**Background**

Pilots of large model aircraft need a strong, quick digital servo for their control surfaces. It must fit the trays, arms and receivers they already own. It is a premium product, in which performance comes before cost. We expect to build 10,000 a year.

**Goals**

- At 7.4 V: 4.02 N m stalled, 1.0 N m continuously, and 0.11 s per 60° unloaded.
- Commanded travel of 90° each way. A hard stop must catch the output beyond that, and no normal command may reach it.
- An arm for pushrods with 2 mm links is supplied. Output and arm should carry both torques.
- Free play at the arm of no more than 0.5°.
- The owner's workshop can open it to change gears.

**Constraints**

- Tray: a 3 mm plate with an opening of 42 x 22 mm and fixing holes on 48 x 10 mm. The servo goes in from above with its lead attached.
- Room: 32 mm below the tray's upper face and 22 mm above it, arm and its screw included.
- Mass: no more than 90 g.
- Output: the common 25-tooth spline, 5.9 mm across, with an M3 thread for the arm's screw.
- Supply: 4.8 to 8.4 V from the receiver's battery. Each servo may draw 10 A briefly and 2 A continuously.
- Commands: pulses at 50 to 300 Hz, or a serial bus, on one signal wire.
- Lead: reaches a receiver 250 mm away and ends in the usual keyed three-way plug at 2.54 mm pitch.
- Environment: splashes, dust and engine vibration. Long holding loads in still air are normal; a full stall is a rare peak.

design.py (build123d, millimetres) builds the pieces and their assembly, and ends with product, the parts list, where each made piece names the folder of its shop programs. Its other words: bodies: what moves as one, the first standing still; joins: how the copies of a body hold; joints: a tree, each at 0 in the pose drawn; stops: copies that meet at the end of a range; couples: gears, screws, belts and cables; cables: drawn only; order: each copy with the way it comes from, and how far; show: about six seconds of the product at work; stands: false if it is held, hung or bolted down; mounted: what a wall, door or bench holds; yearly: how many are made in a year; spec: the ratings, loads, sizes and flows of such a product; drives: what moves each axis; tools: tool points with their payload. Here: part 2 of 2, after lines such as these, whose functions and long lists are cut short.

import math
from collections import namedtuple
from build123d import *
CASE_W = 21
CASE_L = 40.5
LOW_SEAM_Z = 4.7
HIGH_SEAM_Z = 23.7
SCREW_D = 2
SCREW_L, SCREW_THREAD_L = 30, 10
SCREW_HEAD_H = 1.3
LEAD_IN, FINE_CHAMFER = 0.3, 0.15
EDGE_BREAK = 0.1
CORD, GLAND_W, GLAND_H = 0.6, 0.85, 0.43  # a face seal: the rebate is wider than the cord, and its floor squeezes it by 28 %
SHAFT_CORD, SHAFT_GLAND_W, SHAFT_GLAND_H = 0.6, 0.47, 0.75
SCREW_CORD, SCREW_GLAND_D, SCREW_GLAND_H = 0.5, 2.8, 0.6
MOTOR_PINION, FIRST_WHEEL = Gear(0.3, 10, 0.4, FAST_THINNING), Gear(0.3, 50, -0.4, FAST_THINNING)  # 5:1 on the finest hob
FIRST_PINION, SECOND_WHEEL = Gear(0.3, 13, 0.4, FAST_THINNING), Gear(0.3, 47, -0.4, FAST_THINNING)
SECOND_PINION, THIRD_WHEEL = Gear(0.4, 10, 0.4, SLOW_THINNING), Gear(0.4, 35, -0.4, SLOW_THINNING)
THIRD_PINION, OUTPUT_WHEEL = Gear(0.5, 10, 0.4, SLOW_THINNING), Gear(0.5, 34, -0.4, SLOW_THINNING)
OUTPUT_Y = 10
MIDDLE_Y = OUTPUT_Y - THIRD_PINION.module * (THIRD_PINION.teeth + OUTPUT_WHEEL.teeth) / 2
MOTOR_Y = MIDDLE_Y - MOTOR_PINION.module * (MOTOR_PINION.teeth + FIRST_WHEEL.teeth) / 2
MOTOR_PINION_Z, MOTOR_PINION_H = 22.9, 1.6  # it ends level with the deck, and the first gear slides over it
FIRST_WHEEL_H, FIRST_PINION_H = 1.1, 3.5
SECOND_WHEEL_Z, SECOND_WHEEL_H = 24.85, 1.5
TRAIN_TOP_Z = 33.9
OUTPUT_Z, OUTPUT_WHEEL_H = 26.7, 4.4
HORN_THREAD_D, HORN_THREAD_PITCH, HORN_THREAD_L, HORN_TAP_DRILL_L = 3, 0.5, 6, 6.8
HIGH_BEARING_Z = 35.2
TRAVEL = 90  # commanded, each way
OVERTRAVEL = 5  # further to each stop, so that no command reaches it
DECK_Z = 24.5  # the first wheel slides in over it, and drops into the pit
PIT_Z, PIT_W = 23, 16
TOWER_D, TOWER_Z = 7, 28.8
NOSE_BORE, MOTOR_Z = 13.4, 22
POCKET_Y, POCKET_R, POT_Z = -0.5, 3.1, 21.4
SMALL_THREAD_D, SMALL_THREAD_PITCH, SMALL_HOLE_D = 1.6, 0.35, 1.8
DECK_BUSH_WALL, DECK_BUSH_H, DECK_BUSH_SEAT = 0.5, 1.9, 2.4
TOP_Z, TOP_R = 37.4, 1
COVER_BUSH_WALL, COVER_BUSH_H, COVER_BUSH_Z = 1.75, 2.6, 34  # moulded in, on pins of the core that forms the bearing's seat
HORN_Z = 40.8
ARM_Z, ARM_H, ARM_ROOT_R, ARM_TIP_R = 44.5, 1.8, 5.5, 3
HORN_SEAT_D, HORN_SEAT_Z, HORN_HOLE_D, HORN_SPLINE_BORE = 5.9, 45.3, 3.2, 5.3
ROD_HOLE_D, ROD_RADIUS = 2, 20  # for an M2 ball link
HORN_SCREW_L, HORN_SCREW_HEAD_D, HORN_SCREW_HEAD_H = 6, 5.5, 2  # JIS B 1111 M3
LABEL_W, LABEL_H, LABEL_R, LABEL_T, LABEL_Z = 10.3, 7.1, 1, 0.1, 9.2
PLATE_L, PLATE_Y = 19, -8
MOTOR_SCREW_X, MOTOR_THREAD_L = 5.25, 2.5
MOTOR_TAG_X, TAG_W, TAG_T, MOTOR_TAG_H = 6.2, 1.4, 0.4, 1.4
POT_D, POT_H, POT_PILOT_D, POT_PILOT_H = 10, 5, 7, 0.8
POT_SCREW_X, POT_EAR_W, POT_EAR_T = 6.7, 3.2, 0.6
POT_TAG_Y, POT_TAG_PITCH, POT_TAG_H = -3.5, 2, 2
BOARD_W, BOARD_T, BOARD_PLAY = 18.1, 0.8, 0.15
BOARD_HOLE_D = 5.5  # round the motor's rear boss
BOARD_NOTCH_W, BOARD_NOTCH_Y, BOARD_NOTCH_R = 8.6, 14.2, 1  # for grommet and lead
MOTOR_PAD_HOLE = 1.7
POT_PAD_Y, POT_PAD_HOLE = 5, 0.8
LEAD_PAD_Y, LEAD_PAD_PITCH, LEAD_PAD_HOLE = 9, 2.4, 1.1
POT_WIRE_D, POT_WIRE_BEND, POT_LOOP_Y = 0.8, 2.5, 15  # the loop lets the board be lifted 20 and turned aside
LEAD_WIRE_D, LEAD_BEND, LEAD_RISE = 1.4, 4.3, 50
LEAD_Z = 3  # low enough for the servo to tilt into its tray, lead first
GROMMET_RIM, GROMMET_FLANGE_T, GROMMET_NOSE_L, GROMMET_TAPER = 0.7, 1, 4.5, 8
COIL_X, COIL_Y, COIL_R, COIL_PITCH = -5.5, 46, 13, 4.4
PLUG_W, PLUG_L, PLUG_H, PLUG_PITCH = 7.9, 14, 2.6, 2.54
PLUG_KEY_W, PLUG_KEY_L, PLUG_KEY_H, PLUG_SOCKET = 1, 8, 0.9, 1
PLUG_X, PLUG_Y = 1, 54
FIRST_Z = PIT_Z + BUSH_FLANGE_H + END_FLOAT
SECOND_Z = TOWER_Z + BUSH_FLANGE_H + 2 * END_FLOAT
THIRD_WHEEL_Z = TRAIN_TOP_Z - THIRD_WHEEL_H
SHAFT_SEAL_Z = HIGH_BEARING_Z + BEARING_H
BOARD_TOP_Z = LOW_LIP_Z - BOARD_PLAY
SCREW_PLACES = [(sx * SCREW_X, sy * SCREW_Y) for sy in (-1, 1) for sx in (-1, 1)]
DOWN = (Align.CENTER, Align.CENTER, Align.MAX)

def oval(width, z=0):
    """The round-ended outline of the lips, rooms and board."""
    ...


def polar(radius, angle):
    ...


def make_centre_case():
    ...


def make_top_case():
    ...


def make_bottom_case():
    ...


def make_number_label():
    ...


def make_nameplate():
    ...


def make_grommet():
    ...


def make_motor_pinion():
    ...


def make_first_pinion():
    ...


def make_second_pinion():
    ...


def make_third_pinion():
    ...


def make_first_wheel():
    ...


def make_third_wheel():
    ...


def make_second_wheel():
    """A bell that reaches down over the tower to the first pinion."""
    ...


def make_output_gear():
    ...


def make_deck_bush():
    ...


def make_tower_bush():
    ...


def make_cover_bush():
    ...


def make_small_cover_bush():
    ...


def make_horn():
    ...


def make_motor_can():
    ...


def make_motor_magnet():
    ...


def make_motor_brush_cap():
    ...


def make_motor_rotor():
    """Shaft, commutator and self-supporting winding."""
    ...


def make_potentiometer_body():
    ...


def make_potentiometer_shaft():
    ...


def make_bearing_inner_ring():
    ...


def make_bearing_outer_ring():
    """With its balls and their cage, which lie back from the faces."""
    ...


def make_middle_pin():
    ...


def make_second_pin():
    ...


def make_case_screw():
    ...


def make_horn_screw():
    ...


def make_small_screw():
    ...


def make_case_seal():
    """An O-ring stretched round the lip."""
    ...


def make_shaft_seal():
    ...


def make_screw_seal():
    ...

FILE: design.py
def make_plug():
    """Three crimped sockets in a housing with a key rib; the wires enter at y = 0."""
    with BuildPart() as plug:
        Box(PLUG_W, PLUG_L, PLUG_H, align=(Align.CENTER, Align.MIN, Align.MIN))
        with Locations((PLUG_W / 2, PLUG_L, PLUG_H)):
            Box(PLUG_KEY_W, PLUG_KEY_L, PLUG_KEY_H, align=(Align.MIN, Align.MAX, Align.MAX))
        with BuildSketch(Plane.XZ.offset(-PLUG_L)):
            with Locations((0, PLUG_H / 2)), GridLocations(PLUG_PITCH, 0, 3, 1):
                Rectangle(PLUG_SOCKET, PLUG_SOCKET)
        extrude(amount=PLUG_L / 2, mode=Mode.SUBTRACT)
        with Locations((0, PLUG_L / 2, PLUG_H)), GridLocations(PLUG_PITCH, 0, 3, 1):  # windows of the sockets' latches
            Box(LEAD_WIRE_D, PLUG_PITCH, LEAD_IN, align=DOWN, mode=Mode.SUBTRACT)
    return plug.part


# ---------------------------------------------------------------- board and wires

MOTOR_PADS = [(-MOTOR_TAG_X, MOTOR_Y), (MOTOR_TAG_X, MOTOR_Y)]
POT_PADS = [(k * POT_TAG_PITCH, POT_PAD_Y) for k in (-1, 0, 1)]
LEAD_PADS = [(k * LEAD_PAD_PITCH, LEAD_PAD_Y) for k in (-1, 0, 1)]


def make_control_board():
    """It is fitted with its power side facing the floor of the bottom case, and takes the motor's two tags."""
    with BuildPart() as board:
        with BuildSketch():
            add(oval(BOARD_W))
            with Locations((0, BOARD_NOTCH_Y)):
                RectangleRounded(BOARD_NOTCH_W, BOARD_W, BOARD_NOTCH_R, align=(Align.CENTER, Align.MIN), mode=Mode.SUBTRACT)
        extrude(amount=BOARD_T)
        for places, hole in (([(0, MOTOR_Y)], BOARD_HOLE_D), (MOTOR_PADS, MOTOR_PAD_HOLE), (POT_PADS, POT_PAD_HOLE), (LEAD_PADS, LEAD_PAD_HOLE)):
            with Locations(*places):
                Hole(hole / 2)
    return board.part


def on_case(*stations):
    return [["case", list(point), list(way)] for point, way in stations]


def pot_wire(x):
    """From a tag, in a service loop under the potentiometer, into the board."""
    y, z, bend = OUTPUT_Y + POT_TAG_Y, POT_Z - POT_H - POT_TAG_H, POT_WIRE_BEND
    along, back, down = (0, 1, 0), (0, -1, 0), (0, 0, -1)
    return on_case(
        ((x, y, z), down),
        ((x, y + bend, z - bend), along),
        ((x, POT_LOOP_Y, z - bend), along),
        ((x, POT_LOOP_Y + bend, z - 2 * bend), down),
        ((x, POT_LOOP_Y, z - 3 * bend), back),
        ((x, POT_PAD_Y + bend, z - 3 * bend), back),
        ((x, POT_PAD_Y, z - 4 * bend), down),
        ((x, POT_PAD_Y, BOARD_TOP_Z), down))


def lead_wire(k):
    """One core of the 300 mm lead: board, an arch down to the grommet, a coil behind the case, floor, plug."""
    x, along, down = k * LEAD_WIRE_D, (0, 1, 0), (0, 0, -1)
    rise_cos, rise_sin = polar(1, LEAD_RISE)
    crest_y, crest_z = LEAD_PAD_Y + LEAD_BEND * rise_sin, BOARD_TOP_Z + LEAD_BEND * (1 - rise_cos)
    fall_cos, fall_sin = polar(1, math.degrees(math.acos(1 - (crest_z - LEAD_Z) / (2 * LEAD_BEND))))
    climb = COIL_PITCH / (2 * math.pi * COIL_R)
    coil = []
    for angle in range(0, 3 * 360, 90):
        cos, sin = polar(1, angle)
        coil.append(((x + COIL_X + COIL_PITCH * angle / 360, COIL_Y + COIL_R * sin, LEAD_Z + COIL_R * (1 - cos)), (climb, round(cos), round(sin))))
    (end_x, end_y, _), _ = coil[-1]
    floor, tail = PLUG_H / 2, COIL_R / 2
    return on_case(
        ((k * LEAD_PAD_PITCH, LEAD_PAD_Y, BOARD_TOP_Z), (0, rise_cos, rise_sin)),
        ((k * LEAD_PAD_PITCH, crest_y, crest_z), along),
        (((x + k * LEAD_PAD_PITCH) / 2, crest_y + LEAD_BEND * fall_sin, (crest_z + LEAD_Z) / 2), (-k * fall_sin / 2, fall_cos, -fall_sin)),
        ((x, crest_y + 2 * LEAD_BEND * fall_sin, LEAD_Z), along),
        ((x, CASE_L / 2 + GROMMET_NOSE_L, LEAD_Z), along),
        *coil,
        ((end_x, end_y, floor + tail), down),
        ((end_x, end_y + tail, floor), along),
        ((PLUG_X + k * PLUG_PITCH, PLUG_Y, floor), along))


def in_mesh(turn, gear, mate, toward):
    """How far a mate that lies in the direction `toward` is turned, so that its gaps take the gear's teeth."""
    return toward + 180 + 180 / mate.teeth - (turn - toward) * gear.teeth / mate.teeth


THIRD_TURN = in_mesh(0, OUTPUT_WHEEL, THIRD_PINION, -90)
SECOND_TURN = in_mesh(THIRD_TURN, THIRD_WHEEL, SECOND_PINION, -90)
FIRST_TURN = in_mesh(SECOND_TURN, SECOND_WHEEL, FIRST_PINION, 90)
MOTOR_TURN = in_mesh(FIRST_TURN, FIRST_WHEEL, MOTOR_PINION, -90)

if __name__ == "__main__":
    case_seal, screw_seal = make_case_seal(), make_screw_seal()
    inner_ring, outer_ring = make_bearing_inner_ring(), make_bearing_outer_ring()
    case_screw, small_screw = make_case_screw(), make_small_screw()
    motor, potentiometer, upside_down = Location((0, MOTOR_Y, MOTOR_Z)), Location((0, OUTPUT_Y, POT_Z)), (0, 180, 0)
    assembly = Compound(children=[
        Location((0, 0, 0)) * make_centre_case(),  # Centre case-1
        Location((0, 0, 0)) * make_top_case(),  # Top case-1
        Location((0, 0, 0)) * make_bottom_case(),  # Bottom case-1
        Location((0, 0, 0)) * make_grommet(),  # Grommet-1
        Location((0, -CASE_L / 2, LABEL_Z), (90, 0, 0)) * make_number_label(),  # Number label-1
        Location((0, PLATE_Y, TOP_Z)) * make_nameplate(),  # Nameplate-1
        *[Location((0, 0, z)) * case_seal for z in (HIGH_SEAM_Z + GLAND_H / 2, LOW_SEAM_Z - GLAND_H / 2)],  # Case seal
        *[Location((x, y, SCREW_HEAD_H), upside_down) * case_screw for x, y in SCREW_PLACES],  # Case screw
        *[Location((x, y, SCREW_HEAD_H + SCREW_GLAND_H / 2)) * screw_seal for x, y in SCREW_PLACES],  # Screw seal
        Location((0, MIDDLE_Y, PIT_Z)) * make_deck_bush(),  # Deck bush-1
        Location((0, MOTOR_Y, TOWER_Z)) * make_tower_bush(),  # Tower bush-1
        Location((0, MIDDLE_Y, COVER_BUSH_Z)) * make_cover_bush(),  # Cover bush-1
        Location((0, MOTOR_Y, COVER_BUSH_Z)) * make_small_cover_bush(),  # Small cover bush-1
        Location((0, MIDDLE_Y, PIT_Z - DECK_BUSH_SEAT)) * make_middle_pin(),  # Middle pin-1
        Location((0, MOTOR_Y, TOWER_Z - DECK_BUSH_SEAT)) * make_second_pin(),  # Second pin-1
        motor * make_motor_can(),  # Motor can-1
        motor * make_motor_magnet(),  # Motor magnet-1
        motor * make_motor_brush_cap(),  # Motor brush cap-1
        motor * make_motor_rotor(),  # Motor rotor-1
        *[Location((x, MOTOR_Y, PIT_Z)) * small_screw for x in (-MOTOR_SCREW_X, MOTOR_SCREW_X)],  # Deck screw
        Location((0, MOTOR_Y, MOTOR_PINION_Z), (0, 0, MOTOR_TURN)) * make_motor_pinion(),  # Motor pinion-1
        Location((0, MIDDLE_Y, FIRST_Z + FIRST_WHEEL_H), (180, 0, -FIRST_TURN)) * make_first_wheel(),  # First wheel-1
        Location((0, MIDDLE_Y, FIRST_Z), (0, 0, FIRST_TURN)) * make_first_pinion(),  # First pinion-1
        Location((0, MOTOR_Y, SECOND_WHEEL_Z), (0, 0, SECOND_TURN)) * make_second_wheel(),  # Second wheel-1
        Location((0, MOTOR_Y, SECOND_Z), (0, 0, SECOND_TURN)) * make_second_pinion(),  # Second pinion-1
        Location((0, MIDDLE_Y, THIRD_WHEEL_Z), (0, 0, THIRD_TURN)) * make_third_wheel(),  # Third wheel-1
        Location((0, MIDDLE_Y, TRAIN_TOP_Z), (180, 0, -THIRD_TURN)) * make_third_pinion(),  # Third pinion-1
        Location((0, OUTPUT_Y, OUTPUT_Z)) * make_output_gear(),  # Output gear-1
        *[Location((0, OUTPUT_Y, z)) * inner_ring for z in (OUTPUT_Z, HIGH_BEARING_Z)],  # Bearing inner ring
        *[Location((0, OUTPUT_Y, z)) * outer_ring for z in (OUTPUT_Z, HIGH_BEARING_Z)],  # Bearing outer ring
        Location((0, OUTPUT_Y, SHAFT_SEAL_Z + SHAFT_GLAND_H - SHAFT_CORD / 2)) * make_shaft_seal(),  # Shaft seal-1
        Location((0, OUTPUT_Y, HORN_Z)) * make_horn(),  # Horn-1
        Location((0, OUTPUT_Y, HORN_SEAT_Z)) * make_horn_screw(),  # Horn screw-1
        potentiometer * make_potentiometer_body(),  # Potentiometer body-1
        potentiometer * make_potentiometer_shaft(),  # Potentiometer shaft-1
        *[Location((x, OUTPUT_Y, POT_Z - POT_EAR_T), upside_down) * small_screw for x in (-POT_SCREW_X, POT_SCREW_X)],  # Deck screw
        Location((0, 0, BOARD_TOP_Z), upside_down) * make_control_board(),  # Control board-1
        Location((PLUG_X, PLUG_Y, 0)) * make_plug(),  # Plug-1
    ])

Z = [0, 0, 1]
BELOW = [0, 0, -1]
MOTOR = "coreless DC motor 17 x 20, knurled shaft 1.5, N42SH magnet, 7.4 V, 1.8 A continuous, 19600 rpm, 28.1 mN m and 7.8 A stalled"
POTENTIOMETER = "servo potentiometer 5k linear, 10 mm, 220 degrees, slit and flatted shaft 3.5"
BEARING = "ball bearing MR126 6 x 12 x 3"
GEAR_STEEL = "case-hardening steel 16MnCr5"
CASE_BLACK = "#2e2f2c plastic"
STALL_TORQUE = 4.02  # N m at 7.4 V: lead and bridge leave 7.3 A, so 26.3 mN m x 215 x 71 %


def copies(name, *numbers):
    return [f"{name}-{n}" for n in numbers]


def hinge(name, body, y, z):
    return {"name": name, "type": "hinge", "on": "case", "moves": body, "at": [0, y, z], "axis": Z}


def stage(follows, drive, small, large, between):
    return {"follows": follows, "drive": drive, "ratio": -large.teeth / small.teeth, "between": between}


def pressed_gear(name, wheel, small, way):
    return {"group": name, "steps": [{"put": [wheel]}, {"put": [small], "from": way, "travel": 10}]}


product = {
    "name": "Coreless digital servo, 41 kg cm",
    "yearly": 10000,
    "pieces": {
        "Centre case": {"folder": "centre_case", "material": "aluminium 6061-T6", "finish": "#0aa5e6 anodised aluminium"},
        "Top case": {"folder": "top_case", "material": "PA6-GF30", "finish": CASE_BLACK},
        "Bottom case": {"folder": "bottom_case", "material": "PA6-GF30", "finish": CASE_BLACK},
        "Horn": {"folder": "horn", "material": "aluminium 7075-T6", "finish": "#0aa5e6 anodised aluminium"},
        "Grommet": {"folder": "grommet", "material": "rubber NBR", "finish": "black rubber"},
        "Number label": {"folder": "number_label", "material": "PET", "finish": "white plastic"},
        "Nameplate": {"folder": "nameplate", "material": "aluminium 1050-H14", "finish": "aluminium"},
        "Deck bush": {"folder": "deck_bush", "material": "brass C360", "finish": "brass"},
        "Tower bush": {"folder": "tower_bush", "material": "brass C360", "finish": "brass"},
        "Cover bush": {"folder": "cover_bush", "material": "brass C360", "finish": "brass"},
        "Small cover bush": {"folder": "small_cover_bush", "material": "brass C360", "finish": "brass"},
        "Motor pinion": {"folder": "motor_pinion", "material": "alloy steel 42CrMo4", "finish": "steel"},
        "First wheel": {"folder": "first_wheel", "material": GEAR_STEEL, "finish": "steel"},
        "First pinion": {"folder": "first_pinion", "material": GEAR_STEEL, "finish": "steel"},
        "Second wheel": {"folder": "second_wheel", "material": GEAR_STEEL, "finish": "steel"},
        "Second pinion": {"folder": "second_pinion", "material": GEAR_STEEL, "finish": "steel"},
        "Third wheel": {"folder": "third_wheel", "material": GEAR_STEEL, "finish": "steel"},
        "Third pinion": {"folder": "third_pinion", "material": GEAR_STEEL, "finish": "steel"},
        "Output gear": {"folder": "output_gear", "material": GEAR_STEEL, "finish": "blackened steel"},
        "Control board": {"folder": "control_board", "material": "FR4", "finish": "green"},
        "Motor can": {"bought": MOTOR, "material": "steel, nickel plated", "finish": "nickel", "grams": 12.1, "threads": [
            {"male": False, "d": SMALL_THREAD_D, "pitch": SMALL_THREAD_PITCH, "from": [x, 0, 0], "to": [x, 0, -MOTOR_THREAD_L]} for x in (-MOTOR_SCREW_X, MOTOR_SCREW_X)]},
        "Motor magnet": {"bought": MOTOR, "material": "neodymium magnet", "finish": "dark grey paint", "grams": 7.2},
        "Motor brush cap": {"bought": MOTOR, "material": "PBT-GF30", "finish": "black plastic", "grams": 0.6},
        "Motor rotor": {"bought": MOTOR, "material": "copper winding on a hardened steel shaft", "finish": "copper", "grams": 3},
        "Potentiometer body": {"bought": POTENTIOMETER, "material": "PBT-GF30", "finish": "#1f5fa8 plastic", "grams": 0.9},
        "Potentiometer shaft": {"bought": POTENTIOMETER, "material": "brass", "finish": "brass", "grams": 1.1},
        "Bearing inner ring": {"bought": BEARING, "material": "bearing steel 100Cr6", "finish": "ground steel", "grams": 0.35},
        "Bearing outer ring": {"bought": BEARING, "material": "bearing steel 100Cr6", "finish": "ground steel", "grams": 0.95},
        "Middle pin": {"bought": "hardened pin: needle roller 2.5 x 15.8, DIN 5402", "material": "bearing steel 100Cr6, 60 HRC", "finish": "ground steel", "grams": 0.6},
        "Second pin": {"bought": "hardened pin: needle roller 2 x 9.8, DIN 5402", "material": "bearing steel 100Cr6, 60 HRC", "finish": "ground steel", "grams": 0.24},
        "Case screw": {"bought": "thread-forming screw 2 x 30, pan head 3.5, cross recess", "material": "steel, black zinc", "finish": "blackened steel", "grams": 0.75, "threads": [
            {"male": True, "d": SCREW_D, "pitch": -0.4, "from": [0, 0, SCREW_THREAD_L - SCREW_L], "to": [0, 0, -SCREW_L]}]},
        "Horn screw": {"bought": "pan head screw JIS B 1111 M3 x 6, cross recess, with locking patch", "material": "steel, black zinc", "finish": "blackened steel", "grams": 0.55, "threads": [
            {"male": True, "d": HORN_THREAD_D, "pitch": HORN_THREAD_PITCH, "from": [0, 0, 0], "to": [0, 0, -HORN_SCREW_L]}]},
        "Deck screw": {"bought": "ISO7045 M1.6x3 with locking patch"},
        "Case seal": {"bought": "O-ring 30 x 0.6, NBR 50", "material": "rubber NBR", "finish": "black rubber", "grams": 0.035},
        "Shaft seal": {"bought": "O-ring 5.8 x 0.6, NBR 70", "material": "rubber NBR", "finish": "black rubber", "grams": 0.01},
        "Screw seal": {"bought": "O-ring 1.8 x 0.5, NBR 70", "material": "rubber NBR", "finish": "black rubber", "grams": 0.002},
        "Plug": {"bought": "servo lead with power and signal plug, 3 pins at 2.54, keyed, 22 AWG, 300 mm", "material": "PBT-GF30", "finish": "black plastic", "grams": 0.5},
    },
    "bodies": {
        "case": ["Centre case-1"],
        "output": ["Output gear-1", "Horn-1", "Horn screw-1", "Potentiometer shaft-1", "Bearing outer ring-1", "Bearing inner ring-2"],
        "third gear": ["Third wheel-1", "Third pinion-1"],
        "second gear": ["Second wheel-1", "Second pinion-1"],
        "first gear": ["First wheel-1", "First pinion-1"],
        "rotor": ["Motor rotor-1", "Motor pinion-1"],
    },
    "joins": [
        *[[bush, "Centre case-1", "press"] for bush in ("Deck bush-1", "Tower bush-1")],
        *[["Top case-1", bush, "overmould"] for bush in ("Cover bush-1", "Small cover bush-1")],
        ["Motor pinion-1", "Motor rotor-1", "press"],
        ["First pinion-1", "First wheel-1", "press"],
        ["Second pinion-1", "Second wheel-1", "press"],
        ["Third pinion-1", "Third wheel-1", "press"],
        ["Bearing outer ring-1", "Output gear-1", "press"],
        ["Bearing outer ring-2", "Top case-1", "press"],
        ["Motor brush cap-1", "Control board-1", "solder"],
        ["Number label-1", "Centre case-1", "glue"],
        ["Nameplate-1", "Top case-1", "glue"],
    ],
    "joints": [
        {**hinge("output", "output", OUTPUT_Y, HIGH_BEARING_Z), "range": [-TRAVEL, TRAVEL]},
        hinge("third gear", "third gear", MIDDLE_Y, THIRD_WHEEL_Z),
        hinge("second gear", "second gear", MOTOR_Y, THIRD_WHEEL_Z),
        hinge("first gear", "first gear", MIDDLE_Y, FIRST_Z),
        hinge("rotor", "rotor", MOTOR_Y, MOTOR_Z),
    ],
    "stops": [{"joint": "output", "at": way * (TRAVEL + OVERTRAVEL), "between": ["Output gear-1", "Centre case-1"]} for way in (-1, 1)],
    "couples": [
        stage("third gear", "output", THIRD_PINION, OUTPUT_WHEEL, ["Third pinion-1", "Output gear-1"]),
        stage("second gear", "third gear", SECOND_PINION, THIRD_WHEEL, ["Second pinion-1", "Third wheel-1"]),
        stage("first gear", "second gear", FIRST_PINION, SECOND_WHEEL, ["First pinion-1", "Second wheel-1"]),
        stage("rotor", "first gear", MOTOR_PINION, FIRST_WHEEL, ["Motor pinion-1", "First wheel-1"]),
    ],
    "drives": [{"joint": "output", "by": ["Motor can-1", "Motor rotor-1"], "rated": 1.0, "peak": STALL_TORQUE, "speed": 545, "brake": False}],
    "tools": [{"on": "Horn-1", "at": [ROD_RADIUS, OUTPUT_Y, ARM_Z + ARM_H], "payload_kg": 5.1}],  # a pushrod's pull: 5.1 kg continuously, 20.5 stalled
    # VBAT: 4.8 to 8.4 V from the receiver's battery, 7.3 A at most, by the lead's red and black cores to J1 and two planes of the board.
    # +3V3: 20 mA from regulator U2, for controller U1, settings memory U3, current amplifier U6 and the potentiometer.
    # Motor: its tags are soldered into J2, on the H-bridge Q1 to Q4; drivers U4 and U5 swing all four gates through VBAT.
    # Protection: by shunt R13 and U6, U1 chops the current at 7.3 A, and after 0.6 s of stall at 1.8 A, which winding and plug bear for good.
    # Thermistor R14 lies under the motor's brush cap, beside a tag. From 85 C U1 lowers the limit to 0.9 A and keeps holding.
    # Potentiometer: three wires to J3, wiper to U1's converter.
    # Command: pulses or serial bus by the white core to U1. There is no brake and no stop button: without power the drive is free.
    "cables": [
        *[{"d": LEAD_WIRE_D, "finish": f"{colour} plastic", "through": lead_wire(k)} for k, colour in ((-1, "black"), (0, "red"), (1, "white"))],
        *[{"d": POT_WIRE_D, "finish": f"{colour} plastic", "through": pot_wire(x)} for (x, _), colour in zip(POT_PADS, ("green", "yellow", "orange"))],
    ],
    "order": [
        {"put": ["Centre case-1"]},
        {"put": ["Deck bush-1", "Tower bush-1"], "from": Z, "travel": 10},
        {"put": ["Second pin-1"], "from": Z, "travel": 12},  # pressed down to the floor of its seat
        {"group": "motor", "steps": [{"put": ["Motor can-1", "Motor magnet-1", "Motor brush cap-1", "Motor rotor-1"]}, {"put": ["Motor pinion-1"], "from": Z, "travel": 5}]},
        {"put": ["@motor"], "from": BELOW, "travel": 25},
        {"put": copies("Deck screw", 1, 2), "from": Z, "travel": 16},
        {"put": ["Potentiometer body-1", "Potentiometer shaft-1"], "from": BELOW, "travel": 33},
        {"put": copies("Deck screw", 3, 4), "from": BELOW, "travel": 23},
        pressed_gear("first gear", "First wheel-1", "First pinion-1", Z),
        {"put": ["@first gear"], "path": [[0, 0, DECK_Z + EDGE_BREAK - FIRST_Z], [20, 0, 0]]},  # over the motor pinion, and out the same way
        {"put": ["Middle pin-1"], "from": Z, "travel": 12},  # pushed down to the floor of its seat
        pressed_gear("second gear", "Second wheel-1", "Second pinion-1", Z),
        {"put": ["@second gear"], "from": Z, "travel": 12},
        {"group": "output gear", "steps": [{"put": ["Output gear-1"]}, {"put": ["Bearing inner ring-1", "Bearing outer ring-1"], "from": BELOW, "travel": 7}]},
        {"put": ["@output gear"], "from": Z, "travel": 10},  # lug to the motor end, potentiometer at mid-travel
        pressed_gear("third gear", "Third wheel-1", "Third pinion-1", BELOW),
        {"put": ["@third gear"], "from": Z, "travel": 17},
        {"put": ["Case seal-1"], "from": Z, "travel": 22},  # meshes, pins and seals are greased first
        {"group": "top case", "steps": [
            {"put": ["Cover bush-1", "Small cover bush-1"]},  # on the pins of the mould's core
            {"put": ["Top case-1"], "from": Z, "travel": 14},
            {"put": ["Shaft seal-1"], "from": BELOW, "travel": 17},
            {"put": ["Bearing inner ring-2", "Bearing outer ring-2"], "from": BELOW, "travel": 17}]},
        {"put": ["@top case"], "from": Z, "travel": 22},
        {"put": ["Case seal-2"], "from": BELOW, "travel": 5},
        {"put": ["Control board-1"], "from": BELOW, "travel": 5},  # lead and potentiometer wires are soldered to it beside the case; then it goes onto the motor's tags
        {"put": ["Grommet-1"], "from": BELOW, "travel": 9},  # it is on the lead, and comes with the board
        {"put": ["Plug-1"], "from": [0, 1, 0], "travel": 10},
        {"put": ["Bottom case-1"], "from": BELOW, "travel": 6},
        {"put": copies("Screw seal", 1, 2, 3, 4), "from": BELOW, "travel": 4},
        {"put": copies("Case screw", 1, 2, 3, 4), "from": BELOW, "travel": 33},
        {"put": ["Nameplate-1"], "from": Z, "travel": 8},
        {"put": ["Number label-1"], "from": [0, -1, 0], "travel": 9},
        {"put": ["Horn-1"], "from": Z, "travel": 6},
        {"put": ["Horn screw-1"], "from": Z, "travel": 10},
    ],
    "show": [
        {"move": {"output": 60}, "seconds": 1},
        {"move": {"output": -60}, "seconds": 1.2},
        {"move": {"output": TRAVEL}, "seconds": 1.4},
        {"move": {"output": -TRAVEL}, "seconds": 1.6},
        {"move": {"output": 0}, "seconds": 0.8},
    ],
    "stands": False,
    "mounted": ["Top case-1"],  # in use its lugs are screwed to the model's tray
    "spec": {
        "grams": 79,  # the pieces; the lead's wire and the board's parts add about 6
        "size": [CASE_W / 2 + ROD_RADIUS + ARM_TIP_R, None, 47],  # across case and arm
        "volts": 7.4,
        "loads": [
            {"joint": "output", "newton_metres": STALL_TORQUE},
            {"on": "Horn-1", "newtons": round(1000 * STALL_TORQUE / ROD_RADIUS), "way": [0, 1, 0], "at": [ROD_RADIUS, OUTPUT_Y, ARM_Z + ARM_H / 2]},
        ],
    },
}
